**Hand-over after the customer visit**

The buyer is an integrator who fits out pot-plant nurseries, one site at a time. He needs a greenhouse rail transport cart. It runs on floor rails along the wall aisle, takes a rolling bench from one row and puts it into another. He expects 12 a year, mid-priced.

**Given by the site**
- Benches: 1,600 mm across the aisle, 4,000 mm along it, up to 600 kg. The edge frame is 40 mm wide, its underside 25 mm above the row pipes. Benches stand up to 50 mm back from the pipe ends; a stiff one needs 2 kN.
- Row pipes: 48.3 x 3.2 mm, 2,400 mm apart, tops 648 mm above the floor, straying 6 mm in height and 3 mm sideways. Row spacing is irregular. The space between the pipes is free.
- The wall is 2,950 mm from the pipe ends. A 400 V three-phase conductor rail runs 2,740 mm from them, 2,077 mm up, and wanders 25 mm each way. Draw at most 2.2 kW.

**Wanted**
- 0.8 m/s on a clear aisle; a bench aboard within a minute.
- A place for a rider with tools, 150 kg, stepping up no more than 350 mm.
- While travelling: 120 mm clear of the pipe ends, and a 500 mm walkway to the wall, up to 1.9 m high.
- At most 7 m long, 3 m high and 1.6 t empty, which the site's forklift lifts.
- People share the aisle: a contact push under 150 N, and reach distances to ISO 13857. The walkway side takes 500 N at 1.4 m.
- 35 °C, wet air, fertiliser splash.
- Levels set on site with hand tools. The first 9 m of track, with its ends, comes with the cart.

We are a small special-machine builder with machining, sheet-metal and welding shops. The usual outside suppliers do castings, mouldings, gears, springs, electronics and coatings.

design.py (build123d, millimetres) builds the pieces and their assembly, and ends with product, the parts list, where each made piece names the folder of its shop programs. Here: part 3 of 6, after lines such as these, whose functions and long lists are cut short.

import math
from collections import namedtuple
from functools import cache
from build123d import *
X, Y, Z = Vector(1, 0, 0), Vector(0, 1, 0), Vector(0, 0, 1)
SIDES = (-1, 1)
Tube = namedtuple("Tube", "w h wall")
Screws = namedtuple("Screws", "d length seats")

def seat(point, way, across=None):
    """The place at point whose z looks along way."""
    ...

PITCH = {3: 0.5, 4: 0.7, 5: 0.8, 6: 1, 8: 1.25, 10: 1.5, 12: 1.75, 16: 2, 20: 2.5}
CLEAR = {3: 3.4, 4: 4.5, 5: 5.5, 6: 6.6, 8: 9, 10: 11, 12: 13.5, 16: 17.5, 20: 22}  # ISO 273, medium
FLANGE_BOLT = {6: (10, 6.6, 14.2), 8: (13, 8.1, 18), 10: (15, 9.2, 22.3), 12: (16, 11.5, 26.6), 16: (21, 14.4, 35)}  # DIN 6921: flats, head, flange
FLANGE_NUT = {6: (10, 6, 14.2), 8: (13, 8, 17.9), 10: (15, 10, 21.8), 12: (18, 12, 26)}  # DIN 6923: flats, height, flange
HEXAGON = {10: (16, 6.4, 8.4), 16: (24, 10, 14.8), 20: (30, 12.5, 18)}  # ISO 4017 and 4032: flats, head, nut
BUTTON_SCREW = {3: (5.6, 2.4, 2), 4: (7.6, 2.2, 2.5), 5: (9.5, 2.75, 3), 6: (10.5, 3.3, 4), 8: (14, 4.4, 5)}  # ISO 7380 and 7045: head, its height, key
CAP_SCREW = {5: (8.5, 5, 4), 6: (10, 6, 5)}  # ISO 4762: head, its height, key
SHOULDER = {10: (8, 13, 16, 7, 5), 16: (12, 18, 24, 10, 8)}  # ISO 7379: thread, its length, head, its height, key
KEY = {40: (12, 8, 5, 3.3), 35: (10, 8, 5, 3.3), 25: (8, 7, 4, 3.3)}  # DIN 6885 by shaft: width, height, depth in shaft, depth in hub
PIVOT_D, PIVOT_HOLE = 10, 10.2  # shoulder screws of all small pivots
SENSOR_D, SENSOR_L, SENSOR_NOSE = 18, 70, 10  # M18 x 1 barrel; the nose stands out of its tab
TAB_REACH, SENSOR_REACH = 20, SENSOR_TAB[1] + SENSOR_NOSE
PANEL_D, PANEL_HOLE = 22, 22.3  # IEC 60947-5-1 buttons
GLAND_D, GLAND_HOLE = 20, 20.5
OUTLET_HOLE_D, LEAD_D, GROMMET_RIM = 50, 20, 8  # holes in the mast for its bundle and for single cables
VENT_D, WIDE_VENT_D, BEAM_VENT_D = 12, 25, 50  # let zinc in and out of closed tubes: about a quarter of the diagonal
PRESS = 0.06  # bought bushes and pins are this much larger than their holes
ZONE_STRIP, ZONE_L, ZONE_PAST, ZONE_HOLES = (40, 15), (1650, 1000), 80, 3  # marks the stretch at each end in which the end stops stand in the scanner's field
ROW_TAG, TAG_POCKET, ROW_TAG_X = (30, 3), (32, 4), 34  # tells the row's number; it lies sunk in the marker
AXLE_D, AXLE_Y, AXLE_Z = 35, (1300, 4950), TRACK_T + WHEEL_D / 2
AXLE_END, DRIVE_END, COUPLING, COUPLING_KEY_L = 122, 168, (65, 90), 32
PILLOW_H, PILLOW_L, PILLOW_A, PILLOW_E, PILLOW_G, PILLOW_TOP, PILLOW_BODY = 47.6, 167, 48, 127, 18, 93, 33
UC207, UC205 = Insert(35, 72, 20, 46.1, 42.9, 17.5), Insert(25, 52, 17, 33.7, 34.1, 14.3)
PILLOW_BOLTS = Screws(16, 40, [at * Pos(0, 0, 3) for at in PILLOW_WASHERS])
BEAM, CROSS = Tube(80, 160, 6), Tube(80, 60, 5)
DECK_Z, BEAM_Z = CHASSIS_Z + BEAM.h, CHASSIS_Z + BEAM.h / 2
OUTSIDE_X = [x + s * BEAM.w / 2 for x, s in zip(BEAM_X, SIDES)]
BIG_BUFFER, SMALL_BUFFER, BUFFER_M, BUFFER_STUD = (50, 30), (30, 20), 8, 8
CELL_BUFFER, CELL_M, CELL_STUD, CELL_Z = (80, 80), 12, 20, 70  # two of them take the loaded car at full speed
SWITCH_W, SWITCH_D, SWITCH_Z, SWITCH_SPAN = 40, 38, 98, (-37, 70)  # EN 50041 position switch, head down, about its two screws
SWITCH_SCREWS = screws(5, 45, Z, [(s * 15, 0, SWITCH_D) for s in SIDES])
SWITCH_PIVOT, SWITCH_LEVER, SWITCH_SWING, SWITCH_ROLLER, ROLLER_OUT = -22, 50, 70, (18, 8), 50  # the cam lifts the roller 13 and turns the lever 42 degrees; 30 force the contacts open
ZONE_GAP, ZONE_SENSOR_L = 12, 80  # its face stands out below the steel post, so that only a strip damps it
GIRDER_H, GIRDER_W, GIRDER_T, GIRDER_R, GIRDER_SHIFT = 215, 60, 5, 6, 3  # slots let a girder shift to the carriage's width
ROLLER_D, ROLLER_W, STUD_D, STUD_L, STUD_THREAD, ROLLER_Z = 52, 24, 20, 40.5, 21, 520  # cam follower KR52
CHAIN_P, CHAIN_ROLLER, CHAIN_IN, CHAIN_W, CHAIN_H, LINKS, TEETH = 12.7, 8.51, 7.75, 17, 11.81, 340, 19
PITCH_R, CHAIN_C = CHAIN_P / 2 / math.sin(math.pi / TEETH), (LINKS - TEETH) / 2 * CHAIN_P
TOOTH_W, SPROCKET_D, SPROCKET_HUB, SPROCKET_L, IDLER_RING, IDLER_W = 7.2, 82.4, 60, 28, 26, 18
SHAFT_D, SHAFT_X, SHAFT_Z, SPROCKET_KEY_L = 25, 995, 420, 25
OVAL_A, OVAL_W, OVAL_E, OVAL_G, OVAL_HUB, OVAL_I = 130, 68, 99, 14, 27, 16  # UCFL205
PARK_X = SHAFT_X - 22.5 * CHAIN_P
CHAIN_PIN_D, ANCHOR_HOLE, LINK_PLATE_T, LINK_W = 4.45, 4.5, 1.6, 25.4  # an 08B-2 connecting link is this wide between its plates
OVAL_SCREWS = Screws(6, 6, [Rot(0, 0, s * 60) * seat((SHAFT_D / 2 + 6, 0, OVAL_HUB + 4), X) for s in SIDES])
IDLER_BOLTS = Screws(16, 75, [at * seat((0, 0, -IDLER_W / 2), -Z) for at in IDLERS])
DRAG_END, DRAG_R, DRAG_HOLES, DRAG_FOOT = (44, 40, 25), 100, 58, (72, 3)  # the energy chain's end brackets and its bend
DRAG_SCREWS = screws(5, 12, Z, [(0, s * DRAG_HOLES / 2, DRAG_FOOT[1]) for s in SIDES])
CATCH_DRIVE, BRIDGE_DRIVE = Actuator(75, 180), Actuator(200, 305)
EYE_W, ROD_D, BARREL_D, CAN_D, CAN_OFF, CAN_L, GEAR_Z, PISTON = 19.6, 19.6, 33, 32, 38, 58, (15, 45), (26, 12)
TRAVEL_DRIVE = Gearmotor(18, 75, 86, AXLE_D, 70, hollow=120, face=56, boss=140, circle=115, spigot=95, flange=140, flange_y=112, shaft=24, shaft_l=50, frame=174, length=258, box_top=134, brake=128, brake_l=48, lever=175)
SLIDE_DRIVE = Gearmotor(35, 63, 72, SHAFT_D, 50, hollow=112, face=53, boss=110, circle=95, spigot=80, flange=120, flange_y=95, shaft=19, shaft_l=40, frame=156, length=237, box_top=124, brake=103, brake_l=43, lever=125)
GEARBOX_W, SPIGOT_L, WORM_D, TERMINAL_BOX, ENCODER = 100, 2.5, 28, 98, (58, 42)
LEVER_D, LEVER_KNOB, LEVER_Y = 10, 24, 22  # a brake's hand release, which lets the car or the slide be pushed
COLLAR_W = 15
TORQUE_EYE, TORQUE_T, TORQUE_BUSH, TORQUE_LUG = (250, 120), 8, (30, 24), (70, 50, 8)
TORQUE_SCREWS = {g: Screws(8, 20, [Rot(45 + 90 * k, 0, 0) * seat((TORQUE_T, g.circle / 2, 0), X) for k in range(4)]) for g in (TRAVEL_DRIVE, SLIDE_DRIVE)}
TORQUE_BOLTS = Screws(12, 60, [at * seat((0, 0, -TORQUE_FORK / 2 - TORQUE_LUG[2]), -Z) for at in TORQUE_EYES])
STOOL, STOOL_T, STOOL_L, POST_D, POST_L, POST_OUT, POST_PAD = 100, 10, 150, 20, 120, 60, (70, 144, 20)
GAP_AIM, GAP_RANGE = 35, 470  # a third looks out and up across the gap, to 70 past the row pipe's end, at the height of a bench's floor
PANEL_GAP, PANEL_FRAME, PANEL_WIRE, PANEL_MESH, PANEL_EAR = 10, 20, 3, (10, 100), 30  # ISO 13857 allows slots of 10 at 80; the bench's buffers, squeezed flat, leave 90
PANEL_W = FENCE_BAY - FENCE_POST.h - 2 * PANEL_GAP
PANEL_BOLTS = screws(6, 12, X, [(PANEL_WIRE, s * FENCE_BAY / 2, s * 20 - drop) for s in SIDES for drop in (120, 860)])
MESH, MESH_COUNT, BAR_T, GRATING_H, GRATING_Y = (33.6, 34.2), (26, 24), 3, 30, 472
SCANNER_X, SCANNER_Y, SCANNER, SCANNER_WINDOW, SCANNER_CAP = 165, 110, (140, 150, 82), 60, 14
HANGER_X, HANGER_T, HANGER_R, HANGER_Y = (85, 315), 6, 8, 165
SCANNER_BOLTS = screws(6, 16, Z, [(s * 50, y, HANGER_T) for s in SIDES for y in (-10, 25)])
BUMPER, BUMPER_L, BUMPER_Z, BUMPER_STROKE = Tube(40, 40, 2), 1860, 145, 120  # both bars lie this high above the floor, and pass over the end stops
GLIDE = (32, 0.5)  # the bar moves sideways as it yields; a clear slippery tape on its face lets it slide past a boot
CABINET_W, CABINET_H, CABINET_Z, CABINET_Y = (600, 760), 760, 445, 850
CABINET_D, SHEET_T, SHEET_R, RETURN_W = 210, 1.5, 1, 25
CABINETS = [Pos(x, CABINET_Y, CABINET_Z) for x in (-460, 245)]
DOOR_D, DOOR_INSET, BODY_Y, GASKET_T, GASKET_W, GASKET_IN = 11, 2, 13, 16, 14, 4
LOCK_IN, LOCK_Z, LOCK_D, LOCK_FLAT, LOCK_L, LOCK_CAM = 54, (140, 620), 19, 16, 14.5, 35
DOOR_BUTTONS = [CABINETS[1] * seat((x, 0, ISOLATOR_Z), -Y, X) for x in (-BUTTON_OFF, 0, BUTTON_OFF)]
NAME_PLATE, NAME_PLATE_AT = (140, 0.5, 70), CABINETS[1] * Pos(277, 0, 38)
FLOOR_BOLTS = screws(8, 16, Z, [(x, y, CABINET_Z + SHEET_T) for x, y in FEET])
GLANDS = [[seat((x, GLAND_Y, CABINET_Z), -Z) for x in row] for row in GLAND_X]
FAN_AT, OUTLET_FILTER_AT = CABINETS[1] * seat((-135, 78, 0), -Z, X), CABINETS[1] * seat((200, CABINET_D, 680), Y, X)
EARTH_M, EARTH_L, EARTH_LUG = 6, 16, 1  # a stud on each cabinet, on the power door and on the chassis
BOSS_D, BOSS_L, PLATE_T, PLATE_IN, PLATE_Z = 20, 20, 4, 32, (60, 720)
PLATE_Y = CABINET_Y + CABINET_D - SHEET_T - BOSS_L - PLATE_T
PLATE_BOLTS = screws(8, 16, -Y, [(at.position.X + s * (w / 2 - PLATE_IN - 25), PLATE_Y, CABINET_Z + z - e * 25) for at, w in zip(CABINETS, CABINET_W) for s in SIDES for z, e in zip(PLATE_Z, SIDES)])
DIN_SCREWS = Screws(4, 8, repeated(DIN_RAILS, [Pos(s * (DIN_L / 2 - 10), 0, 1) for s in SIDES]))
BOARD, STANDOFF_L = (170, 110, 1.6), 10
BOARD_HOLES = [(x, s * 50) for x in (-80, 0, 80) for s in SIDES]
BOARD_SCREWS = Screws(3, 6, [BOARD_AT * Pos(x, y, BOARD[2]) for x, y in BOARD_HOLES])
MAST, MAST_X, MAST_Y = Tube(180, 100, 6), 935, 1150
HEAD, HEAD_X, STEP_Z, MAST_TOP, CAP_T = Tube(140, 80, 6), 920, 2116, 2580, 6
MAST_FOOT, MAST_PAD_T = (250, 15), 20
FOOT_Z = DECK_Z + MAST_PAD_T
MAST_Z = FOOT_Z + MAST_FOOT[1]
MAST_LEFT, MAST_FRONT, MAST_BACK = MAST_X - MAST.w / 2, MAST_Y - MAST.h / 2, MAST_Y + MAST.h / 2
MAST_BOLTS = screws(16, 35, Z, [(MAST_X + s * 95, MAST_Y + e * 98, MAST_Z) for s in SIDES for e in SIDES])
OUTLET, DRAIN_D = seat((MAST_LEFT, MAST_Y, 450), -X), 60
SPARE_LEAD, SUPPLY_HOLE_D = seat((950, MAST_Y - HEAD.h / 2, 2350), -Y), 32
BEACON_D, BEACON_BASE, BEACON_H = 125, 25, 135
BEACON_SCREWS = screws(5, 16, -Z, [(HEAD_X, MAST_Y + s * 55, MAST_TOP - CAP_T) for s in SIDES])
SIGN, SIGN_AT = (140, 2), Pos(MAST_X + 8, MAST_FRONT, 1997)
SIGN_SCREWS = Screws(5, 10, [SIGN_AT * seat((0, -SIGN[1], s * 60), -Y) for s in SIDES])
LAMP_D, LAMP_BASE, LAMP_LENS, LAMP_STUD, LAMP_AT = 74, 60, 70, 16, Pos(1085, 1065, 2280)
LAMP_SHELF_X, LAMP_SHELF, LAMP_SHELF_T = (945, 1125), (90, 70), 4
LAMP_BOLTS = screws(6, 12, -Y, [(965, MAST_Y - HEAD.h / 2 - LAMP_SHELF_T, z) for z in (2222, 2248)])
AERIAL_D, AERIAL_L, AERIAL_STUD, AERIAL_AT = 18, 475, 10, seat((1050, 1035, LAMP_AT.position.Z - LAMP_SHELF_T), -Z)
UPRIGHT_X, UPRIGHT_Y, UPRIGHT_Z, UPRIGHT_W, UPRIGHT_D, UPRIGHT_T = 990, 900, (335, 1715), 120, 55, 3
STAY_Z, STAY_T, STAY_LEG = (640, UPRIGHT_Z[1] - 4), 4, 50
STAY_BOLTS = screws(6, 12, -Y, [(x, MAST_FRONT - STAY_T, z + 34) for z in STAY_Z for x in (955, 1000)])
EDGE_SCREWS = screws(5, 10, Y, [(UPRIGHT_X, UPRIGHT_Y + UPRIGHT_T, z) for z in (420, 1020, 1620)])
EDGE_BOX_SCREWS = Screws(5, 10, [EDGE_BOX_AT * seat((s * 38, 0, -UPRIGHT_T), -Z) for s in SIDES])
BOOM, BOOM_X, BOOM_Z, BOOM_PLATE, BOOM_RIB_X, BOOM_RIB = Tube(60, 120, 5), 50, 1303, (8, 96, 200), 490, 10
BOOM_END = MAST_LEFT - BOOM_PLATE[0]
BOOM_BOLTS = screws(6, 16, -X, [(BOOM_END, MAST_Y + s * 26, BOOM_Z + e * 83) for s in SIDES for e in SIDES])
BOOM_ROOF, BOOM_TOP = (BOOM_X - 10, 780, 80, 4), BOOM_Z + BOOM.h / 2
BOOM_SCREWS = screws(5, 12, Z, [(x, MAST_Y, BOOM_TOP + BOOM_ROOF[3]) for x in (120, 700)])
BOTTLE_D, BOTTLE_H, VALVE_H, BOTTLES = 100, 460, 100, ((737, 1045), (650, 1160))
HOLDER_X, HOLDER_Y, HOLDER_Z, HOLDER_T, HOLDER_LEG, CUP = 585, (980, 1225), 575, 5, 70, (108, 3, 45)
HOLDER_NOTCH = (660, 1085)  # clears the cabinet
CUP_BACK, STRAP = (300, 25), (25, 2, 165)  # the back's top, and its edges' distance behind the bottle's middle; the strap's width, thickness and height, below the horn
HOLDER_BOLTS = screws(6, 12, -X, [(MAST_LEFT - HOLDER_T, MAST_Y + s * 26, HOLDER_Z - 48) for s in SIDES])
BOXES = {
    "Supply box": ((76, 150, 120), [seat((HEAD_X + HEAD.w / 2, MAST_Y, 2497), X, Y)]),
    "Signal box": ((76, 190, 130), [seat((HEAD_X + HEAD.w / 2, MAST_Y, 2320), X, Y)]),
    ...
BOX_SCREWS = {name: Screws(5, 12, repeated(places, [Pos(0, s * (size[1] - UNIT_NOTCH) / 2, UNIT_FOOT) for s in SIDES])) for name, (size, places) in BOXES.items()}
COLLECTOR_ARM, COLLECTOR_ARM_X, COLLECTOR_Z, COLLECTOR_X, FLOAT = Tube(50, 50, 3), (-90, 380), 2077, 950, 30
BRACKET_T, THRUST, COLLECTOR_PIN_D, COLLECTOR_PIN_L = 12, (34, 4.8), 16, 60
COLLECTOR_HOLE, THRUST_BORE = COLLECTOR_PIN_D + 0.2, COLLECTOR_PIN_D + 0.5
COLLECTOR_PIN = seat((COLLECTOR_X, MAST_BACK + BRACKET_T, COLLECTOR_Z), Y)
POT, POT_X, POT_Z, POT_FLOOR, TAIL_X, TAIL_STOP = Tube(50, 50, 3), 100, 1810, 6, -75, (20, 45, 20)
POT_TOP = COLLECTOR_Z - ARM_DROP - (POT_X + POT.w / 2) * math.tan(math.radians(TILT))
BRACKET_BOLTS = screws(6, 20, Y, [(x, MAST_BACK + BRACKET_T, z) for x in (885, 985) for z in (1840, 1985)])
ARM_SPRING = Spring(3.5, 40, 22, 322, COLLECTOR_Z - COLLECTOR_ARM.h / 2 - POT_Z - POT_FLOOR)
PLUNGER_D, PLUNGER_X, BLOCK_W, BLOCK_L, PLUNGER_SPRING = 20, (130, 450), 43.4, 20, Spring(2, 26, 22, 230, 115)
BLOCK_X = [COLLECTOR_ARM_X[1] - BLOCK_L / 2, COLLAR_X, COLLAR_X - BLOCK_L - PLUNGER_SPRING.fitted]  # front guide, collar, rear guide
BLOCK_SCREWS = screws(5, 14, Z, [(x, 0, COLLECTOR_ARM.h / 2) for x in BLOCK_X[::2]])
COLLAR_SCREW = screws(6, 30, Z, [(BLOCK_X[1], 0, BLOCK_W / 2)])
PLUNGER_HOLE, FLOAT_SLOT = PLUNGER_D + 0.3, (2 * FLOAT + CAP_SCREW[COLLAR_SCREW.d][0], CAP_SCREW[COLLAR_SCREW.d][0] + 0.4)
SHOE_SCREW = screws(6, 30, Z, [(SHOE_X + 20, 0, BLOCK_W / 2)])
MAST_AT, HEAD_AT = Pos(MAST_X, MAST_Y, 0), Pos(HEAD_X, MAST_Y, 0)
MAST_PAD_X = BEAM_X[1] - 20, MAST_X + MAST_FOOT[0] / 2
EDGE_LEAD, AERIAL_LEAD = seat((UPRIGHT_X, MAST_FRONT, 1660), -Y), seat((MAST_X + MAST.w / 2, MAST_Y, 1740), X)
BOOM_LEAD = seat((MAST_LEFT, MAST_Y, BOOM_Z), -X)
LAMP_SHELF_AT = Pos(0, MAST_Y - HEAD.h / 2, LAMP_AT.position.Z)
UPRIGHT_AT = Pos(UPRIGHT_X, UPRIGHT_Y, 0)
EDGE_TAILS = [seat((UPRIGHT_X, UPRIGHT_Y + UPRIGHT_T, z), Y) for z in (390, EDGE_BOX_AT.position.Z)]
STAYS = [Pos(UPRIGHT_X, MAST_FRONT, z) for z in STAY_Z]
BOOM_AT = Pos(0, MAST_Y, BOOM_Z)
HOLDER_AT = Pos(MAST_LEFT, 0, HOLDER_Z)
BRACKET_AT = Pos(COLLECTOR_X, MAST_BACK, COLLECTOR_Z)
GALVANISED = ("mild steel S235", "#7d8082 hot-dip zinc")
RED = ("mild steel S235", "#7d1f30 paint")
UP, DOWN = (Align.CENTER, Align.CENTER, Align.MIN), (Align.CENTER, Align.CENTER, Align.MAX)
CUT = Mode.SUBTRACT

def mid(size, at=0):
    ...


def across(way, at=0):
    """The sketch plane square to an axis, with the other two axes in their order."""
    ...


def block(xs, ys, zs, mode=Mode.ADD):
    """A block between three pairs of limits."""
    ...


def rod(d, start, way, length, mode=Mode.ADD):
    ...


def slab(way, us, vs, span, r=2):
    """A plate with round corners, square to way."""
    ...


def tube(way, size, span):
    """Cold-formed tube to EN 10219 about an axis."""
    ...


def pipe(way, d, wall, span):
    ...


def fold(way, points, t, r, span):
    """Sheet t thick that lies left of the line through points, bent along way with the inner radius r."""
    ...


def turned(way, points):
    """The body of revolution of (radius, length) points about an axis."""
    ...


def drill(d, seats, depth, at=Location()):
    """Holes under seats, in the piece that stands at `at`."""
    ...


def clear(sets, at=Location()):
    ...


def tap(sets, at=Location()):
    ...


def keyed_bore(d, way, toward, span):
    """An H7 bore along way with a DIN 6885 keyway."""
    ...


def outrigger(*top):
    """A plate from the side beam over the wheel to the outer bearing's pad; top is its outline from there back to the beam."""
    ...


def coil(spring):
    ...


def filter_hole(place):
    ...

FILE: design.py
def cabinet_shell(k):
    half = CABINET_W[k] / 2
    with BuildPart() as shell:
        fold(Z, [(half - RETURN_W, BODY_Y), (half, BODY_Y), (half, CABINET_D), (-half, CABINET_D), (-half, BODY_Y), (RETURN_W - half, BODY_Y)], SHEET_T, SHEET_R, (0, CABINET_H))
        if k:
            filter_hole(OUTLET_FILTER_AT)
    return shell.part


def cabinet_end(k, roof):
    gap = 0.4  # filled by a weld that runs all round, so that the cabinet is tight
    back, level = CABINET_D - SHEET_T - gap, CABINET_H - SHEET_T if roof else 0
    line = [(back, CABINET_H), (BODY_Y, CABINET_H), (BODY_Y, CABINET_H - RETURN_W)] if roof else [(BODY_Y, RETURN_W), (BODY_Y, 0), (back, 0)]
    with BuildPart() as end:
        fold(X, line, SHEET_T, SHEET_R, mid(CABINET_W[k] - 2 * (RETURN_W + gap)))
        block(mid(CABINET_W[k] - 2 * (SHEET_T + gap)), (BODY_Y + SHEET_T + SHEET_R, back), (level, level + SHEET_T))
        if not roof:
            clear([FLOOR_BOLTS], CABINETS[k])
            drill(GLAND_HOLE, GLANDS[k], SHEET_T, CABINETS[k])
        if k and not roof:
            filter_hole(FAN_AT)
    return end.part


def door(k):
    half, low, top, corner = CABINET_W[k] / 2 - DOOR_INSET, DOOR_INSET, CABINET_H - DOOR_INSET, SHEET_R + SHEET_T
    with BuildPart() as pan:
        fold(Z, [(-half, DOOR_D), (-half, 0), (half, 0), (half, DOOR_D)], SHEET_T, SHEET_R, (low + corner, top - corner))
        fold(X, [(DOOR_D, top), (0, top), (0, low), (DOOR_D, low)], SHEET_T, SHEET_R, mid(2 * (half - corner)))
        with BuildSketch(across(Y)):
            with Locations(*[(LOCK_IN - CABINET_W[k] / 2, z) for z in LOCK_Z]):
                Circle(LOCK_D / 2 + 0.1)
            with Locations(*[(LOCK_IN - CABINET_W[k] / 2, z + s * (LOCK_FLAT / 2 + 2.1)) for z in LOCK_Z for s in SIDES]):
                Rectangle(LOCK_D, 4, mode=CUT)  # two flats keep the lock from turning
        extrude(amount=SHEET_T, dir=Y, mode=CUT)
        if k:
            drill(PANEL_HOLE, DOOR_BUTTONS, SHEET_T, CABINETS[k])
    return pan.part


def gasket(k):
    inset = 2 * GASKET_IN
    with BuildPart() as frame:
        with BuildSketch(across(Y, SHEET_T)):
            with Locations((0, CABINET_H / 2)):
                RectangleRounded(CABINET_W[k] - inset, CABINET_H - inset, 6)
                RectangleRounded(CABINET_W[k] - inset - 2 * GASKET_W, CABINET_H - inset - 2 * GASKET_W, 3, mode=CUT)
        extrude(amount=GASKET_T, dir=Y)
    return frame.part


def mounting_plate(k):
    face = PLATE_Y - CABINET_Y
    with BuildPart() as plate:
        slab(Y, mid(CABINET_W[k] - 2 * PLATE_IN), PLATE_Z, (face, face + PLATE_T), 5)
        clear([PLATE_BOLTS], CABINETS[k])
        tap([DIN_SCREWS], CABINETS[k])
        if not k:
            drill(BOARD_SCREWS.d, BOARD_SCREWS.seats, BOARD[2] + STANDOFF_L + PLATE_T, CABINETS[k])
    return plate.part


def make_control_shell():
    return cabinet_shell(0)


def make_power_shell():
    return cabinet_shell(1)


def make_control_roof():
    return cabinet_end(0, True)


def make_power_roof():
    return cabinet_end(1, True)


def make_control_floor():
    return cabinet_end(0, False)


def make_power_floor():
    return cabinet_end(1, False)


def make_control_door():
    return door(0)


def make_power_door():
    return door(1)


def make_control_gasket():
    return gasket(0)


def make_power_gasket():
    return gasket(1)


def make_control_plate():
    return mounting_plate(0)


def make_power_plate():
    return mounting_plate(1)


def make_plate_boss():
    with BuildPart() as boss:
        Cylinder(BOSS_D / 2, BOSS_L, align=DOWN)
        Hole(PLATE_BOLTS.d / 2)
    return boss.part


def make_name_plate():
    with BuildPart() as plate:
        slab(Y, mid(NAME_PLATE[0]), (0, NAME_PLATE[2]), (-NAME_PLATE[1], 0), 3)
    return plate.part


def make_relay_board():
    with BuildPart() as board:
        with BuildSketch():
            Rectangle(*BOARD[:2])
            with Locations(*BOARD_HOLES):
                Circle(1.6, mode=CUT)
        extrude(amount=BOARD[2])
    return board.part


# Mast

def make_mast_pad():
    with BuildPart() as pad:
        slab(Z, MAST_PAD_X, mid(MAST_FOOT[0]), (0, MAST_PAD_T), 5)
        drill(DRAIN_D, [Pos(MAST_X, 0, MAST_PAD_T)], MAST_PAD_T)  # under the foot's drain
        tap([MAST_BOLTS], Pos(0, MAST_Y, DECK_Z))
    return pad.part


def make_mast_gusset():
    reach = MAST_PAD_X[1] - OUTSIDE_X[1] - 15
    return outrigger((reach, BEAM.h - 30), (reach, BEAM.h), (0, BEAM.h))


def make_mast_foot():
    with BuildPart() as foot:
        slab(Z, mid(MAST_FOOT[0]), mid(MAST_FOOT[0]), (FOOT_Z, MAST_Z), 10)
        drill(DRAIN_D, [Pos(0, 0, MAST_Z)], MAST_FOOT[1])  # drains the mast
        clear([MAST_BOLTS], MAST_AT)
    return foot.part


def make_mast_column():
    with BuildPart() as column:
        tube(Z, MAST, (MAST_Z, STEP_Z - CAP_T))
        tap([SIGN_SCREWS, STAY_BOLTS, BOOM_BOLTS, HOLDER_BOLTS, BRACKET_BOLTS, BOX_SCREWS["Radio"]], MAST_AT)
        drill(LEAD_D, [EDGE_LEAD, AERIAL_LEAD, *BOXES["Radio"][1]], MAST.wall, MAST_AT)
        drill(LEAD_D + GROMMET_RIM + 2, [BOOM_LEAD], MAST.wall, MAST_AT)
        drill(CLEAR[12], [COLLECTOR_PIN], BRACKET_T + MAST.wall, MAST_AT)
        drill(OUTLET_HOLE_D, [OUTLET], MAST.wall, MAST_AT)
    return column.part


def make_mast_step():
    with BuildPart() as step:
        slab(Z, mid(MAST.w + 10), mid(MAST.h + 10), (-CAP_T, 0), 10)
        with BuildSketch(Plane.XY.offset(-CAP_T)):
            with Locations((HEAD_X - MAST_X, 0)):
                RectangleRounded(HEAD.w - 20, HEAD.h - 20, 10)
        extrude(amount=CAP_T, mode=CUT)
    return step.part


def make_mast_head():
    with BuildPart() as head:
        tube(Z, HEAD, (STEP_Z, MAST_TOP - CAP_T))
        tap([LAMP_BOLTS, *(BOX_SCREWS[name] for name in ("Supply box", "Signal box", "Sounder"))], HEAD_AT)
        drill(LEAD_D, [SPARE_LEAD, *BOXES["Sounder"][1]], HEAD.wall, HEAD_AT)
        drill(SUPPLY_HOLE_D, BOXES["Supply box"][1], HEAD.wall, HEAD_AT)  # clears the box's gland
        drill(OUTLET_HOLE_D, BOXES["Signal box"][1], HEAD.wall, HEAD_AT)
    return head.part


def make_mast_cap():
    with BuildPart() as cap:
        slab(Z, mid(HEAD.w), mid(BEACON_D + 10), (MAST_TOP - CAP_T, MAST_TOP), 8)
        drill(LEAD_D, [Pos(0, 0, MAST_TOP)], CAP_T)
        clear([BEACON_SCREWS], HEAD_AT)
    return cap.part


def make_sign():
    with BuildPart() as sign:
        slab(Y, mid(SIGN[0]), mid(SIGN[0]), (-SIGN[1], 0), 4)
        clear([SIGN_SCREWS], SIGN_AT)
    return sign.part


def make_lamp_shelf():
    with BuildPart() as shelf:
        fold(X, [(0, -LAMP_SHELF[1]), (0, 0), (-LAMP_SHELF[0], 0)], LAMP_SHELF_T, LAMP_SHELF_T, LAMP_SHELF_X)
        clear([LAMP_BOLTS], LAMP_SHELF_AT)
        drill(LAMP_STUD + 0.5, [LAMP_AT], LAMP_SHELF_T, LAMP_SHELF_AT)
        drill(AERIAL_STUD + 0.5, [AERIAL_AT], LAMP_SHELF_T, LAMP_SHELF_AT)
    return shelf.part


def make_red_upright():
    half = UPRIGHT_W / 2
    with BuildPart() as upright:
        fold(Z, [(-half, UPRIGHT_D), (-half, 0), (half, 0), (half, UPRIGHT_D)], UPRIGHT_T, UPRIGHT_T, UPRIGHT_Z)
        clear([EDGE_SCREWS, EDGE_BOX_SCREWS], UPRIGHT_AT)
        drill(VENT_D, EDGE_TAILS, UPRIGHT_T, UPRIGHT_AT)  # the safety edge's leads
    return upright.part


def make_upright_stay():
    with BuildPart() as stay:
        fold(X, [(UPRIGHT_Y + UPRIGHT_T - MAST_FRONT, 0), (0, 0), (0, STAY_LEG)], STAY_T, STAY_T, mid(UPRIGHT_W - 4 * UPRIGHT_T))
        clear([STAY_BOLTS], STAYS[0])
    return stay.part


def make_boom():
    with BuildPart() as boom:
        tube(X, BOOM, (BOOM_X, BOOM_END))
        tap([BOOM_SCREWS, BOX_SCREWS["Boom box"], BOX_SCREWS["Photocell"]], BOOM_AT)
        drill(LEAD_D, [*BOXES["Boom box"][1], *BOXES["Photocell"][1]], BOOM.wall, BOOM_AT)
    return boom.part


def make_boom_plate():
    with BuildPart() as plate:
        slab(X, mid(BOOM_PLATE[1]), mid(BOOM_PLATE[2]), (BOOM_END, MAST_LEFT), 5)
        drill(LEAD_D, [seat((MAST_LEFT, 0, 0), X)], BOOM_PLATE[0])
        clear([BOOM_BOLTS], BOOM_AT)
    return plate.part


def make_boom_rib():
    with BuildPart() as rib:
        block(mid(BOOM_RIB), (-BOOM_RIB, 0), mid(BOOM.h - 4 * BOOM.wall))
    return rib.part


def make_boom_roof():
    start, end, width, t = BOOM_ROOF
    with BuildPart() as roof:
        slab(Z, (start, end), (-BOOM.w / 2, width - BOOM.w / 2), (BOOM.h / 2, BOOM.h / 2 + t), 4)
        clear([BOOM_SCREWS], BOOM_AT)
    return roof.part


def make_bottle_shelf():
    with BuildPart() as shelf:
        fold(Y, [(0, -HOLDER_LEG), (0, 0), (HOLDER_X - MAST_LEFT, 0)], HOLDER_T, GIRDER_R, HOLDER_Y)
        block((HOLDER_X - MAST_LEFT, HOLDER_NOTCH[0] - MAST_LEFT), (HOLDER_Y[0], HOLDER_NOTCH[1]), (-HOLDER_T, 0), CUT)
        clear([HOLDER_BOLTS], HOLDER_AT)
        drill(VENT_D, [Pos(x, y, HOLDER_Z) for x, y in BOTTLES], HOLDER_T, HOLDER_AT)  # drains
    return shelf.part


def make_bottle_cup():
    """Behind the bottle its tube rises as a back."""
    height, start = CUP_BACK
    with BuildPart() as cup:
        pipe(Z, CUP[0], CUP[1], (0, height))
        block(mid(2 * CUP[0]), (-CUP[0], start), (CUP[2], height), CUT)
    return cup.part


# Collector

def make_collector_bracket():
    left, right, low, knee = TAIL_X - 15, POT_X + POT.w / 2 + 4, POT_Z - 5 - COLLECTOR_Z, POT_TOP - COLLECTOR_Z
    with BuildPart() as bracket:
        with BuildSketch(across(Y)) as outline:
            Polygon((left, low), (right, low), (right, knee), (60, knee), (30, 25), (left, 25), align=None)
            fillet(outline.vertices(), 5)
            Circle(SHOULDER[COLLECTOR_PIN_D][0] / 2, mode=CUT)
        extrude(amount=BRACKET_T, dir=Y)
        clear([BRACKET_BOLTS], BRACKET_AT)
    return bracket.part


def make_spring_pot():
    with BuildPart() as pot:
        tube(Z, POT, (POT_FLOOR, POT_TOP - POT_Z))
    return pot.part


def make_pot_floor():
    with BuildPart() as floor:
        slab(Z, mid(POT.w), mid(POT.h), (0, POT_FLOOR), 2 * POT.wall)
        Hole(VENT_D / 2)
    return floor.part


def make_tail_stop():
    with BuildPart() as stop:
        block((0, TAIL_STOP[0]), (0, TAIL_STOP[1]), (-TAIL_STOP[2], 0))
    return stop.part


def make_collector_arm():
    with BuildPart() as arm:
        tube(X, COLLECTOR_ARM, COLLECTOR_ARM_X)
        drill(COLLECTOR_HOLE, [seat((0, COLLECTOR_ARM.w / 2, 0), Y)], COLLECTOR_ARM.w)
        clear([BLOCK_SCREWS])
        with BuildSketch(Plane.XY.offset(COLLECTOR_ARM.h / 2)):
            with Locations((BLOCK_X[1], 0)):
                SlotOverall(*FLOAT_SLOT)  # the collar screw's head ends the float
        extrude(amount=-COLLECTOR_ARM.wall, mode=CUT)
    return arm.part


def make_thrust_washer():
    with BuildPart() as washer:
        pipe(Z, THRUST[0], (THRUST[0] - THRUST_BORE) / 2, (0, THRUST[1]))
    return washer.part


def make_plunger():
    with BuildPart() as plunger:
        rod(PLUNGER_D, (PLUNGER_X[0], 0, 0), X, PLUNGER_X[1] - PLUNGER_X[0])
        tap([COLLAR_SCREW, SHOE_SCREW])
    return plunger.part


def plunger_block():
    slab(X, mid(BLOCK_W), mid(BLOCK_W), mid(BLOCK_L), 4)
    rod(PLUNGER_HOLE, (-BLOCK_L / 2, 0, 0), X, BLOCK_L, CUT)


def make_plunger_guide():
    with BuildPart() as guide:
        plunger_block()
        drill(BLOCK_SCREWS.d, [Pos(0, 0, BLOCK_W / 2)], BLOCK_W / 2)
    return guide.part


def make_plunger_collar():
    with BuildPart() as collar:
        plunger_block()
        drill(CLEAR[COLLAR_SCREW.d], [Pos(0, 0, BLOCK_W / 2)], BLOCK_W / 2)
    return collar.part


def make_arm_spring():
    return coil(ARM_SPRING)


def make_plunger_spring():
    return coil(PLUNGER_SPRING)


# Bought parts: each function gives the shape and its line in the parts list

Bought = namedtuple("Bought", "part entry")


def unit(part, name, material, finish, grams=None, threads=()):
    entry = {"bought": name, "material": material, "finish": finish, "grams": grams or round(part.volume * 0.00785, 1)}
    return Bought(part, {**entry, "threads": list(threads)} if threads else entry)


def thread(male, d, place, span, pitch=None):
    ends = [list((place * Pos(0, 0, z)).position) for z in span]
    return {"male": male, "d": d, "pitch": pitch or PITCH[d], "from": ends[0], "to": ends[1]}


def tapped(bolts, at, span):
    """Drills a bought unit for a set of screws, and gives its threads."""
    places = [at.inverse() * place for place in bolts.seats]
    drill(bolts.d, [place * Pos(0, 0, span[0]) for place in places], span[0] - span[1])
    return [thread(False, bolts.d, place, span) for place in places]


def disc(d, span, mode=Mode.ADD):
    rod(d, (0, 0, span[0]), Z, span[1] - span[0], mode)


def hexagon(flats, span, mode=Mode.ADD):
    with BuildSketch(across(Z, span[0])) as section:
        RegularPolygon(flats / 2, 6, major_radius=False)
    extrude(section.sketch, amount=span[1] - span[0], mode=mode)


def flange_bolt(d, length):
    flats, head, flange = FLANGE_BOLT[d]
    with BuildPart() as bolt:
        turned(Z, [(0, -length), (d / 2, -length), (d / 2, 0), (flange / 2, 0), (flange / 2, 0.15 * d), (flats / 2 - 1, 0.3 * d), (0, 0.3 * d)])
        hexagon(flats, (0, head))
    return unit(bolt.part, f"serrated hex flange bolt M{d} x {length}, class 8.8, zinc plated, DIN 6921", "steel", "zinc steel", threads=[thread(True, d, Location(), (0, -length))])


def flange_nut(d):
    flats, height, flange = FLANGE_NUT[d]
    with BuildPart() as nut:
        disc(flange, (0, 0.15 * d))
        hexagon(flats, (0, height))
        Hole(d / 2)
    return unit(nut.part, f"serrated flange nut M{d}, class 8, zinc plated, DIN 6923", "steel", "zinc steel", threads=[thread(False, d, Location(), (0, height))])


def hex_bolt(d, length):
    with BuildPart() as bolt:
        disc(d, (-length, 0))
        hexagon(HEXAGON[d][0], (0, HEXAGON[d][1]))
    return Bought(bolt.part, {"bought": f"ISO4017 M{d}x{length}"})


def hex_nut(d, fine=None):
    """A thin nut if it has a fine pitch."""
    with BuildPart() as nut:
        hexagon(HEXAGON[d][0], (0, d / 2 if fine else HEXAGON[d][2]))
        Hole(d / 2)
    return Bought(nut.part, {"bought": f"ISO4035 M{d}x{fine}" if fine else f"ISO4032 M{d}"})


def earth_stud():
    with BuildPart() as stud:
        disc(EARTH_M + 1.5, (0, EARTH_LUG))
        disc(EARTH_M, (0, EARTH_L))
    return unit(stud.part, f"earth stud M{EARTH_M} x {EARTH_L} for welding, ISO 13918", "steel", "copper", threads=[thread(True, EARTH_M, Location(), (EARTH_LUG, EARTH_L))])


def wrapped_bush(shaft_d, size, play=0):
    d, length = size
    with BuildPart() as bush:
        pipe(Z, d + PRESS, (d + PRESS - shaft_d - play) / 2, (-length, 0))
    return unit(bush.part, f"wrapped plain bush {shaft_d} x {d} x {length}, PTFE lined", "steel and PTFE", "grey steel")


def button_screw(d, length):
    head, height, key = BUTTON_SCREW[d]
    with BuildPart() as screw:
        turned(Z, [(0, -length), (d / 2, -length), (d / 2, 0), (head / 2, 0), (head / 2, 0.3 * height), (0.7 * key, height), (0, height)])
        hexagon(key, (0.3 * height, height), CUT)
    return Bought(screw.part, {"bought": f"{'ISO7045' if d == 3 else 'ISO7380'} M{d}x{length}", "finish": "stainless steel"})


def cap_screw(d, length):
    head, height, key = CAP_SCREW[d]
    with BuildPart() as screw:
        disc(d, (-length, 0))
        disc(head, (0, height))
        hexagon(key, (height / 2, height), CUT)
    return Bought(screw.part, {"bought": f"ISO4762 M{d}x{length}"})


def set_screw(d, length):
    with BuildPart() as screw:
        disc(d, (-length, 0))
        hexagon(d / 2, (-d / 2, 0), CUT)
    return Bought(screw.part, {"bought": f"ISO4026 M{d}x{length}"})


def shoulder_screw(d, length):
    m, reach, head, height, key = SHOULDER[d]
    with BuildPart() as screw:
        turned(Z, [(0, -reach), (m / 2, -reach), (m / 2, 0), (d / 2, 0), (d / 2, length), (head / 2, length), (head / 2, length + height), (0, length + height)])
        hexagon(key, (length + height / 2, length + height), CUT)
    return unit(screw.part, f"shoulder screw {d} x {length}, M{m}, ISO 7379, 12.9, with locking patch", "alloy steel", "blackened steel", threads=[thread(True, m, Location(), (0, -reach))])


def pillow_washer():
    with BuildPart() as washer:
        pipe(Z, 30, 6.5, (0, 3))
    return Bought(washer.part, {"bought": f"ISO7089 M{PILLOW_BOLTS.d}"})


def levelling_post():
    with BuildPart() as post:
        disc(POST_D, (-POST_L, 0))
    return Bought(post.part, {"bought": f"ROD M{POST_D}x{POST_L}"})


def parallel_key(shaft_d, length):
    width, height, deep, _ = KEY[shaft_d]
    with BuildPart() as key:
        with BuildSketch(across(Z, shaft_d / 2 - deep)):
            SlotOverall(length, width)
        extrude(amount=height)
    return unit(key.part, f"parallel key {width} x {height} x {length}, round ends, DIN 6885", "steel C45", "bright steel")


def shaft_collar(bore):
    outer = {35: 57, 25: 45}[bore]
    with BuildPart() as collar:
        pipe(X, outer, (outer - bore) / 2, mid(COLLAR_W))
        block(mid(COLLAR_W), (0, outer), mid(1.6), CUT)
        drill(10, [Pos(0, (outer + bore) / 4, outer / 2)], outer / 2 - 8)  # its clamping screw
    return unit(collar.part, f"clamp collar {bore} x {outer} x {COLLAR_W}, slit, with its screw", "steel", "blackened steel")


def shaft_coupling():
    outer, length = COUPLING
    with BuildPart() as sleeve:
        rod(outer, (-length / 2, 0, 0), X, length)
        keyed_bore(AXLE_D, X, Z, mid(length))
        block(mid(length), (0, outer), mid(1.6), CUT)
        drill(13, [Pos((k - 1.5) * length / 4, (outer + AXLE_D) / 4, outer / 2) for k in range(4)], outer / 2 - 10)  # its four clamping screws
    return unit(sleeve.part, f"rigid clamp coupling {AXLE_D} x {outer} x {length}, slit, with keyway and its screws, 600 N m", "steel", "blackened steel")


def standoff():
    with BuildPart() as post:
        hexagon(5.5, (-STANDOFF_L, 0))
        disc(BOARD_SCREWS.d, (-STANDOFF_L - 6, -STANDOFF_L))
        disc(BOARD_SCREWS.d, (-7, 0), CUT)
    threads = [thread(False, BOARD_SCREWS.d, Location(), (0, -7)), thread(True, BOARD_SCREWS.d, Location(), (-STANDOFF_L, -STANDOFF_L - 6))]
    return unit(post.part, f"brass spacer M3 x {STANDOFF_L} with stud", "brass", "brass", threads=threads)


def rubber_buffer(size):
    d, height = size
    with BuildPart() as buffer:
        disc(d, (0, height))
        fillet(buffer.edges().sort_by(Axis.Z)[-1], 3)
        disc(BUFFER_M, (-BUFFER_STUD, 0))
    return unit(buffer.part, f"rubber buffer {d} x {height}, one stud M{BUFFER_M}", "rubber", "black rubber", round(d * height / 18), [thread(True, BUFFER_M, Location(), (0, -BUFFER_STUD))])


def cell_buffer():
    d, height = CELL_BUFFER
    with BuildPart() as buffer:
        disc(d, (0, height))
        fillet(buffer.edges().sort_by(Axis.Z)[-1], 8)
        disc(CELL_M, (-CELL_STUD, 0))
    return unit(buffer.part, f"cellular buffer {d} x {height}, 400 J at 30 kN, one stud M{CELL_M}", "polyurethane rubber", "black rubber", 400, [thread(True, CELL_M, Location(), (0, -CELL_STUD))])


def tube_plug(size):
    """Its soft ribs take up the tube's tolerance; they are drawn as one tight wall"""
    with BuildPart() as plug:
        slab(X, mid(size.w), mid(size.h), (0, 3), 2 * size.wall)
        tube(X, Tube(size.w - 2 * size.wall + 0.08, size.h - 2 * size.wall + 0.08, size.wall / 2), (-14, 0))
    return unit(plug.part, f"ribbed tube end plug for tube {max(size[:2])} x {min(size[:2])} x {size.wall}", "LDPE", "black plastic", round(plug.part.volume * 0.00092))


def mesh_panel(height):
    """Hangs from its top edge; the frame's tube is drawn solid and the wires square"""
    inner = PANEL_W - 2 * PANEL_FRAME, height - 2 * PANEL_FRAME
    counts = [math.ceil((size + PANEL_WIRE) / (gap + PANEL_WIRE)) for size, gap in zip(inner, PANEL_MESH)]
    pitches = [(size + PANEL_WIRE) / count for size, count in zip(inner, counts)]
    with BuildPart() as panel:
        with BuildSketch(across(X)), Locations((0, -height / 2)):
            Rectangle(PANEL_W, height)
            with GridLocations(*pitches, *counts):
                Rectangle(*(pitch - PANEL_WIRE for pitch in pitches), mode=CUT)
        extrude(amount=-PANEL_WIRE)
        with BuildSketch(across(X, -PANEL_WIRE)), Locations((0, -height / 2)):
            Rectangle(PANEL_W, height)
            Rectangle(inner[0] + 2, inner[1] + 2, mode=CUT)
        extrude(amount=PANEL_WIRE - PANEL_FRAME)
        with BuildSketch(across(X)):  # four ears
            for _, y, z in (at.position for at in PANEL_BOLTS.seats):
                with Locations((y - math.copysign(PANEL_EAR / 2, y), z)):
                    RectangleRounded(2 * PANEL_EAR, PANEL_EAR, 4)
                with Locations((y, z)):
                    Circle(CLEAR[PANEL_BOLTS.d] / 2 + 1, mode=CUT)
        extrude(amount=PANEL_WIRE)
    name = f"machine guard panel {PANEL_W} x {height:g}, welded mesh {PANEL_MESH[0]} x {PANEL_MESH[1]} x {PANEL_WIRE} on a tube frame, with four ears"
    return unit(panel.part, name, "steel", GALVANISED[1], round(PANEL_W * height * 0.0074, -2))


def glide_tape():
    width, t = GLIDE
    with BuildPart() as tape:
        block(mid(BUMPER_L), (-BUMPER.w / 2 - t, -BUMPER.w / 2), mid(width))
    return unit(tape.part, f"self-adhesive glide tape {width} x {t}, clear", "UHMW polyethylene", RED[1], 28)


def grating():
    (nx, ny), (px, py) = MESH_COUNT, MESH
    with BuildPart() as panel:
        with GridLocations(px, 1, nx + 1, 1):  # bearing bars
            Box(BAR_T, ny * py + BAR_T, GRATING_H, align=UP)
        with Locations((0, 0, GRATING_H)), GridLocations(1, py, 1, ny + 1):  # cross bars
            Box(nx * px + BAR_T, BAR_T, 10, align=DOWN)
    return unit(panel.part, f"pressed grating 33 x 33, bars {GRATING_H} x {BAR_T}, hot-dip galvanised", "steel", GALVANISED[1])


# Bearings, chain and rollers

PILLOW_NAME = "sealed pillow block bearing UCP207 with grub screws"
OVAL_NAME = "sealed two-bolt flange bearing UCFL205 with grub screws"


def insert_seat(insert, middle, way):
    """Cuts a bearing unit's housing back to its insert's sealed outer ring."""
    rod(insert.rim + 0.1, Vector(middle) - way * insert.ball, way, 2 * insert.ball, CUT)
    for s in SIDES:
        rod(0.9 * insert.ball, Vector(middle) + way * s * insert.outer_w / 2, way * s, insert.ball, CUT)


def inner_ring(insert, middle, way):
    """Its long end, with the two grub screws, looks along way."""
    with BuildPart() as ring:
        rod(insert.rim, Vector(middle) - way * insert.short, way, insert.length)
        rod(0.8 * insert.ball, Vector(middle) - way * insert.outer_w / 4, way, insert.outer_w / 2)  # the balls
        rod(insert.bore, Vector(middle) - way * insert.short, way, insert.length, CUT)
    return ring.part


def ball_race(insert, middle, way):
    rod(0.8 * insert.ball + 0.1, Vector(middle) - way * (insert.outer_w / 4 + 0.05), way, insert.outer_w / 2 + 0.1, CUT)


def pillow_housing():
    hub, middle = PILLOW_TOP - PILLOW_H, (0, 0, PILLOW_H)
    with BuildPart() as housing:
        slab(Z, mid(PILLOW_L), mid(PILLOW_A), (0, PILLOW_G), 16)
        with BuildSketch(across(Y)):
            with Locations((0, PILLOW_H)):
                Circle(hub)
            Polygon((-hub - 3, PILLOW_G / 2), (hub + 3, PILLOW_G / 2), (hub, PILLOW_H), (-hub, PILLOW_H), align=None)
        extrude(amount=PILLOW_BODY / 2, both=True)
        rod(6, middle, Vector(2, 0, 3), hub + 7)  # grease nipple
        insert_seat(UC207, middle, Y)
        ball_race(UC207, middle, Y)
        with BuildSketch():
            with GridLocations(PILLOW_E, 1, 2, 1):
                SlotOverall(21, 17)
        extrude(amount=PILLOW_G, mode=CUT)
    return unit(housing.part, PILLOW_NAME, "cast iron", "green paint", 1385)


def pillow_ring():
    return unit(inner_ring(UC207, (0, 0, PILLOW_H), -Y), PILLOW_NAME, "bearing steel 100Cr6", "bright steel", 215)


def oval_housing():
    middle = (0, 0, OVAL_I)
    with BuildPart() as housing:
        with BuildSketch():
            Circle(OVAL_W / 2)
            with GridLocations(OVAL_E, 1, 2, 1):
                Circle((OVAL_A - OVAL_E) / 2)
            make_hull()
        extrude(amount=OVAL_G)
        disc(OVAL_W - 4, (OVAL_G, OVAL_HUB))
        insert_seat(UC205, middle, Z)
        ball_race(UC205, middle, Z)
        with GridLocations(OVAL_E, 1, 2, 1):
            Hole(8)
    return unit(housing.part, OVAL_NAME, "cast iron", "green paint", 535)


def oval_ring():
    with BuildPart() as ring:
        add(inner_ring(UC205, (0, 0, OVAL_I), Z))
        threads = tapped(OVAL_SCREWS, Location(), (0, -OVAL_SCREWS.length - 1))
    return unit(ring.part, OVAL_NAME, "bearing steel 100Cr6", "bright steel", 86, threads)


def sprocket_teeth():
    """ISO 606 teeth, with a gap toward +x."""
    seat_r, flank = 0.505 * CHAIN_ROLLER, math.radians(25)
    touch = Vector(PITCH_R - seat_r * math.sin(flank), seat_r * math.cos(flank))
    mouth = touch + Vector(math.cos(flank), math.sin(flank)) * 6
    with BuildSketch(mode=Mode.PRIVATE) as gap:
        with Locations((PITCH_R, 0)):
            Circle(seat_r)
        Polygon((touch.X, -touch.Y), (mouth.X, -mouth.Y), mouth, touch, align=None)
    with BuildSketch(across(Z, -TOOTH_W / 2)) as rim:
        Circle(SPROCKET_D / 2)
        with PolarLocations(0, TEETH):
            add(gap.sketch, mode=CUT)
    extrude(rim.sketch, amount=TOOTH_W)


SPROCKET_SCREWS = Screws(6, 12, [seat((SHAFT_D / 2 + KEY[SHAFT_D][1] - KEY[SHAFT_D][2] + 12, 0, SPROCKET_L / 2), X), seat((0, SHAFT_D / 2 + 12, SPROCKET_L / 2), Y)])


def sprocket():
    span = -TOOTH_W / 2, SPROCKET_L - TOOTH_W / 2
    with BuildPart() as wheel:
        sprocket_teeth()
        disc(SPROCKET_HUB, span)
        keyed_bore(SHAFT_D, Z, X, span)
        threads = tapped(SPROCKET_SCREWS, Location(), (6, -SPROCKET_SCREWS.length - 1))
    return unit(wheel.part, "sprocket 08B-1, 19 teeth, bore 25, keyway 8", "steel C45", "steel", 596, threads)


IDLER_NAME = "idler sprocket 08B-1, 19 teeth, with sealed ball bearing, bore 16"


def idler_sprocket():
    with BuildPart() as wheel:
        sprocket_teeth()
        disc(40, mid(12))
        disc(IDLER_RING + 0.1, mid(IDLER_W), CUT)
        disc(IDLER_RING + 8.1, mid(6.1), CUT)
    return unit(wheel.part, IDLER_NAME, "steel C45", "steel", 270)


def idler_ring():
    with BuildPart() as ring:
        disc(IDLER_RING, mid(IDLER_W))
        disc(IDLER_RING + 8, mid(6))  # the balls
        Hole(IDLER_BOLTS.d / 2 + 0.1)
    return unit(ring.part, IDLER_NAME, "bearing steel 100Cr6", "bright steel", 50)

def chain():
    """Its pins step by one pitch from the top of the drive sprocket; the plates of each side are one band"""
    half = [Vector(0, PITCH_R).rotate(Axis.Z, -360 * k / TEETH) if k < TEETH / 2 else Vector((TEETH / 2 - k) * CHAIN_P, -PITCH_R) for k in range(LINKS // 2)]
    with BuildPart() as loop:
        for s in SIDES:
            with BuildSketch(across(Z, s * CHAIN_IN / 2)), Locations((-CHAIN_C / 2, 0)):
                SlotCenterToCenter(CHAIN_C, 2 * PITCH_R + CHAIN_H)
                SlotCenterToCenter(CHAIN_C, 2 * PITCH_R - CHAIN_H, mode=CUT)
            extrude(amount=s * (CHAIN_W - CHAIN_IN) / 2)
        with Locations(*half, *(Vector(-CHAIN_C, 0) - pin for pin in half)):
            Cylinder(CHAIN_ROLLER / 2, CHAIN_IN)
        with Locations((PARK_X - SHAFT_X, PITCH_R)), GridLocations(CHAIN_P, 1, 2, 1):  # the bushes of its two end links
            Hole(ANCHOR_HOLE / 2)
    return unit(loop.part, f"roller chain 08B-1, simplex, {LINKS - 1} pitches, ends with inner links", "steel", "grey steel", round(LINKS * 8.9))


LINK_NAME = "connecting link for roller chain 08B-2, with loose plate and spring clip"


def link_plate(start, t, height=CHAIN_H - 1):
    with BuildSketch(across(Z, start)) as plate:
        SlotCenterToCenter(CHAIN_P, height)
    extrude(plate.sketch, amount=t)


def anchor_link():
    """A duplex chain's link, whose pins are long enough for the anchor's cheeks."""
    with BuildPart() as link:
        link_plate(-LINK_W / 2 - LINK_PLATE_T, LINK_PLATE_T)
        for s in SIDES:
            rod(CHAIN_PIN_D, (s * CHAIN_P / 2, 0, -LINK_W / 2 - 2.8), Z, 33.5)
    return unit(link.part, LINK_NAME, "hardened steel", "grey steel")


def link_clip():
    """The loose plate and the clip behind it are one, and the pins' grooves are left out"""
    with BuildPart() as clip:
        link_plate(LINK_W / 2, LINK_PLATE_T)
        link_plate(LINK_W / 2 + LINK_PLATE_T, 0.8, 9)
        with GridLocations(CHAIN_P, 1, 2, 1):
            Cylinder(CHAIN_PIN_D / 2, LINK_W, align=UP, mode=CUT)
    return unit(clip.part, LINK_NAME, "spring steel", "blackened steel")


def drag_end():
    """An end bracket; the links between the two are drawn as a cable"""
    length, width, height = DRAG_END
    with BuildPart() as bracket:
        slab(Z, mid(length), mid(DRAG_FOOT[0]), (0, DRAG_FOOT[1]), 4)
        slab(Y, mid(length), (0, height), mid(width))
        block(mid(length), mid(width - 10), (3, height - 3), CUT)
        clear([DRAG_SCREWS])
    return unit(bracket.part, f"energy chain {height} x {width}, bend radius {DRAG_R}, 1560 long, self-supporting over 1200, with both end brackets", "PA6", "black plastic", 30)


ROLLER_NAME, ROLLER_SPAN = "cam follower KR52-X-PP, cylindrical roller 52 x 24, stud M20 x 1.5", (0.8, 0.8 + ROLLER_W)


def roller_stud():
    low, top = ROLLER_SPAN
    with BuildPart() as stud:
        turned(Z, [(0, -STUD_L), (STUD_D / 2, -STUD_L), (STUD_D / 2, 0), (18.5, 0), (18.5, low - 0.1), (13, low - 0.1), (13, top + 0.1), (18.5, top + 0.1), (18.5, top + low), (0, top + low)])
        hexagon(10, (top - 5, top + low), CUT)
    return unit(stud.part, ROLLER_NAME, "bearing steel 100Cr6", "bright steel", 200, [thread(True, STUD_D, Location(), (STUD_THREAD - STUD_L, -STUD_L), 1.5)])


def roller_ring():
    with BuildPart() as ring:
        pipe(Z, ROLLER_D, ROLLER_D / 2 - 13.03, ROLLER_SPAN)
        chamfer(ring.edges().filter_by(GeomType.CIRCLE).group_by(SortBy.RADIUS)[-1], 1)
    return unit(ring.part, ROLLER_NAME, "bearing steel 100Cr6", "bright steel", 260)


# Gearmotors: the output runs along x, and the motor stands out along +y above it

GEARMOTOR_NAMES = {
    TRAVEL_DRIVE: "worm gearbox size 75, 18:1, hollow shaft 35, with motor IEC 90 400 V 1.1 kW 1400 rpm, spring brake 10 N m with hand release, and safety encoder",
    SLIDE_DRIVE: "worm gearbox size 63, 35:1, hollow shaft 25, with motor IEC 80 400 V 0.55 kW 1400 rpm, spring brake 5 N m with hand release, and encoder",
}


def motor_stations(g):
    """Along y: the flange, the finned frame's two ends, the brake's end and the cowl's end."""
    back = g.flange_y + g.length - 70
    return g.flange_y, g.flange_y + 36, back, back + g.brake_l, g.flange_y + g.length + g.brake_l


def on_worm(g, d, span, mode=Mode.ADD):
    rod(d, (0, span[0], g.centres), Y, span[1] - span[0], mode)


def gearmotor_part(g, part, material, finish, grams, threads=()):
    return unit(part, GEARMOTOR_NAMES[g], material, finish, grams[g is SLIDE_DRIVE], threads)


def gearbox(g):
    with BuildPart() as housing:
        slab(X, mid(2 * g.half), (-g.half, g.centres + 42), mid(GEARBOX_W), 20)
        rod(g.boss, (-g.face, 0, 0), X, 2 * g.face)
        rod(g.spigot, (-g.face - SPIGOT_L, 0, 0), X, 2 * (g.face + SPIGOT_L))
        on_worm(g, 72, (-g.half - 4, g.flange_y))
        on_worm(g, g.flange, (g.flange_y - 10, g.flange_y))
        rod(g.bore + 20.1, (-g.hollow / 2, 0, 0), X, g.hollow, CUT)
        rod(2 * g.centres - WORM_D + 2, (-15.1, 0, 0), X, 30.2, CUT)
        on_worm(g, WORM_D + 0.1, (10 - g.half, g.flange_y), CUT)
        threads = tapped(TORQUE_SCREWS[g], Pos(-g.face, 0, 0), (-TORQUE_T, -TORQUE_T - 16))
    return gearmotor_part(g, housing.part, "aluminium A380", "#3f5f86 paint", (5200, 3700), threads)


def worm_wheel(g):
    with BuildPart() as wheel:
        rod(g.bore + 20, (-g.hollow / 2, 0, 0), X, g.hollow)
        rod(2 * g.centres - WORM_D - 1, (-15, 0, 0), X, 30)
        keyed_bore(g.bore, X, Z, mid(g.hollow))
    return gearmotor_part(g, wheel.part, "bronze on cast iron", "bronze", (2800, 1800))


def worm(g):
    with BuildPart() as shaft:
        on_worm(g, WORM_D, (10.1 - g.half, g.flange_y - 0.1))
        on_worm(g, g.shaft - 8, (g.flange_y - g.shaft_l, g.flange_y), CUT)
    return gearmotor_part(g, shaft.part, "case-hardened steel", "bright steel", (1000, 700))


def stator(g):
    flange, front, back, _, _ = motor_stations(g)
    with BuildPart() as frame:
        on_worm(g, g.flange, (flange, front))
        on_worm(g, g.frame - 8, (front - 16, front))
        with BuildSketch(across(Y, front)), Locations((0, g.centres)):
            Circle(g.frame / 2 - 10)
            with PolarLocations(g.frame / 2 - 7, 24):
                Rectangle(13, 3)
        extrude(amount=back - front, dir=Y)
        slab(Z, mid(TERMINAL_BOX), (front + 10, front + 10 + TERMINAL_BOX), (g.centres + g.frame / 3, g.centres + g.box_top), 8)
        on_worm(g, g.shaft + 0.1, (flange, back), CUT)
        on_worm(g, g.frame / 2 + 0.6, (front + 9.9, back - 19.9), CUT)
    return gearmotor_part(g, frame.part, "aluminium, iron and copper", "#3f5f86 paint", (9500, 6600))


def rotor(g):
    flange, front, back, brake, end = motor_stations(g)
    with BuildPart() as shaft:
        on_worm(g, g.shaft - 8, (flange - g.shaft_l, end + 20))
        on_worm(g, g.shaft, (flange, brake + 30))
        on_worm(g, g.frame / 2, (front + 10, back - 20))
        with Locations(seat((0, brake + 25, g.centres), Y)), PolarLocations(0, 3, angular_range=180):  # fan
            Box(g.frame - 30, 3, 30)
    return gearmotor_part(g, shaft.part, "steel and aluminium", "bright steel", (3500, 2400))


def brake(g):
    _, _, back, end, _ = motor_stations(g)
    with BuildPart() as magnet:
        on_worm(g, g.brake, (back, end))
        rod(LEVER_D, (0, back + LEVER_Y, g.centres), Z, g.lever - LEVER_KNOB / 2)
        with Locations((0, back + LEVER_Y, g.centres + g.lever - LEVER_KNOB / 2)):
            Sphere(LEVER_KNOB / 2)
        on_worm(g, g.shaft + 0.2, (back, end), CUT)
    return gearmotor_part(g, magnet.part, "steel and copper", "black paint", (2600, 1500))


def cowl(g):
    _, _, back, _, end = motor_stations(g)
    with BuildPart() as hood:
        on_worm(g, g.frame, (back, end))
        fillet(hood.edges().sort_by(Axis.Y)[-1], 8)
        on_worm(g, g.frame - 8, (back, end - 4), CUT)
        on_worm(g, g.shaft, (back, end), CUT)
        block(mid(LEVER_D + 4), (back, back + 2 * LEVER_Y), (g.centres, g.centres + g.frame), CUT)  # slot for the hand release
        with Locations(seat((0, end, g.centres), Y)), PolarLocations(g.frame / 3, 12):
            Hole(9, 4)  # air inlets
    return gearmotor_part(g, hood.part, "steel", "#3f5f86 paint", (500, 400))


def encoder(g):
    end = motor_stations(g)[-1]
    with BuildPart() as case:
        on_worm(g, ENCODER[0], (end, end + ENCODER[1]))
        on_worm(g, g.shaft - 7.8, (end, end + 21), CUT)
    return gearmotor_part(g, case.part, "aluminium", "black paint", (300, 300))


def torque_bush():
    d, length = TORQUE_BUSH
    with BuildPart() as bush:
        disc(d + PRESS, mid(length - 6))
        disc(18, mid(length))
        Hole(TORQUE_BOLTS.d / 2 + 0.1)
    return unit(bush.part, f"rubber-metal bush 12 x {d} x {length}", "steel and rubber", "black rubber", 55)


# Actuators: the pins lie along x, and the rod runs out along +z

def actuator_name(a):
    force, speed = (300, 100) if a is BRIDGE_DRIVE else (200, 50)
    return f"electric linear actuator 24 V 4 A, {force} N, {speed} mm/s, stroke {a.stroke}, self-locking, with end switches"


def actuator_case(a):
    low, top = GEAR_Z
    with BuildPart() as case:
        slab(X, mid(EYE_W), (-10, low), mid(EYE_W), 4)
        rod(PIVOT_HOLE, (-EYE_W / 2, 0, 0), X, EYE_W, CUT)
        with BuildSketch(across(Z, low)), Locations((CAN_OFF / 2, 0)):
            SlotCenterToCenter(CAN_OFF, BARREL_D)
        extrude(amount=top - low)
        disc(BARREL_D, (top, a.closed - 25))
        disc(ROD_D + 0.1, (top, a.closed), CUT)
        disc(PISTON[0] + 0.1, (top, top + PISTON[1] + a.stroke), CUT)
    return unit(case.part, actuator_name(a), "aluminium", "aluminium", 380 + a.stroke)


def actuator_motor(a):
    with BuildPart() as can:
        rod(CAN_D, (CAN_OFF, 0, GEAR_Z[1]), Z, CAN_L)
        fillet(can.edges().sort_by(Axis.Z)[-1], 2)
    return unit(can.part, actuator_name(a), "steel and copper", "black paint", 260)


def actuator_rod(a):
    with BuildPart() as tube_rod:
        disc(PISTON[0], (GEAR_Z[1], GEAR_Z[1] + PISTON[1]))
        disc(ROD_D, (GEAR_Z[1], a.closed + 9))
        rod(PIVOT_HOLE, (-ROD_D / 2, 0, a.closed), X, ROD_D, CUT)
    return unit(tube_rod.part, actuator_name(a), "stainless steel", "stainless steel", 110 + a.stroke // 2)


# Sensors, lamps and boxes

INDUCTIVE = "inductive sensor M18 x 1, 24 V PNP, 12 mm"
SAFE_INDUCTIVE = "safety inductive sensor M18 x 1, 24 V, 5 mm, two OSSD outputs"
PHOTOCELL = "diffuse photocell M18 x 1, 24 V PNP, IP67, blind beyond 300 mm"
GAP_CELL = f"laser photocell M18 x 1, time of flight, 24 V PNP, IP67, blind beyond {GAP_RANGE} mm"
READ_HEAD = "RFID read head M18 x 1, 24 V, IO-Link, reads to 25 mm"


def barrel_sensor(kind, reach=SENSOR_REACH):
    nose = -reach
    with BuildPart() as sensor:
        disc(SENSOR_D, (nose, nose + SENSOR_L - 12))
        disc(12, (0, nose + SENSOR_L))  # M12 plug
        hexagon(24, (0, 4))  # lock nut
    return unit(sensor.part, f"{kind}, M12 plug, with lock nut", "nickel-plated brass", "nickel", 60, [thread(True, SENSOR_D, Location(), (0, nose), 1)])


LIMIT_NAME = "safety position switch EN 50041 with sprung roller lever, IP67, 24 V 3 A, two positive-opening NC contacts"
SWITCH_HUB = Vector(0, SWITCH_PIVOT, SWITCH_D)


def limit_switch():
    with BuildPart() as case:
        slab(Z, mid(SWITCH_W), SWITCH_SPAN, (0, SWITCH_D), 3)
        rod(8.1, SWITCH_HUB, -Z, 16, CUT)
        rod(12.1, SWITCH_HUB - Z * 11.9, -Z, 4.2, CUT)
        clear([SWITCH_SCREWS])
    return unit(case.part, LIMIT_NAME, "zinc die-cast", "#55595c paint", 230)


def limit_lever():
    """Shaft, lever and roller are drawn as one"""
    d, width = SWITCH_ROLLER
    with BuildPart() as lever:
        rod(12, SWITCH_HUB - Z * 12, -Z, 4)
        rod(8, SWITCH_HUB - Z * 12, Z, 16)
        slab(Z, mid(14), (SWITCH_PIVOT - SWITCH_LEVER - 6, SWITCH_PIVOT + 7), (SWITCH_D + 2, ROLLER_OUT - width / 2), 6)
        rod(d, (0, SWITCH_PIVOT - SWITCH_LEVER, ROLLER_OUT - width / 2), Z, width)
    return unit(lever.part, LIMIT_NAME, "steel", "zinc steel")


def zone_sensor():
    face = ZONE_STRIP[1] + ZONE_GAP - SWITCH_Z
    with BuildPart() as case:
        slab(Z, mid(SWITCH_W), (face, face + ZONE_SENSOR_L), (0, SWITCH_D), 3)
        clear([SWITCH_SCREWS])
    return unit(case.part, "safety inductive sensor, block 40, 24 V, on from 4 to 20 mm, two OSSD outputs, M12 plug", "PBT", "#e2c21c plastic", 220)


def row_tag():
    with BuildPart() as tag:
        disc(ROW_TAG[0], (0, ROW_TAG[1]))
    return unit(tag.part, f"RFID tag for flush mounting in metal, {ROW_TAG[0]} x {ROW_TAG[1]}, IP68", "PPS", "black plastic", 1)


SCANNER_NAME = "safety laser scanner 24 V 8 W, 190 degrees, two OSSD outputs, warning output, eight switched sets of fields"


def scanner_body():
    width, depth, height = SCANNER
    with BuildPart() as body:
        slab(Z, mid(width), mid(depth), (-height, 0), 12)
        block(mid(width - 40), (-depth / 2, 1 - depth / 2), (20 - height, -20), CUT)  # status window
        slab(Z, mid(width), (depth / 2 - 35, depth / 2), (-height - SCANNER_WINDOW, -height), 12)
        slab(Z, mid(width), mid(depth), (-height - SCANNER_WINDOW - SCANNER_CAP, -height - SCANNER_WINDOW), 30)
        threads = tapped(SCANNER_BOLTS, Location(), (-HANGER_T, -HANGER_T - 14))
    return unit(body.part, SCANNER_NAME, "aluminium", "#b9bcb8 paint", 2900, threads)


def scanner_window():
    top = -SCANNER[2]
    with BuildPart() as window:
        with Locations((0, -20, top)):
            Cone(42, 54, SCANNER_WINDOW, align=DOWN)
    return unit(window.part, SCANNER_NAME, "polycarbonate", "black plastic", 400)
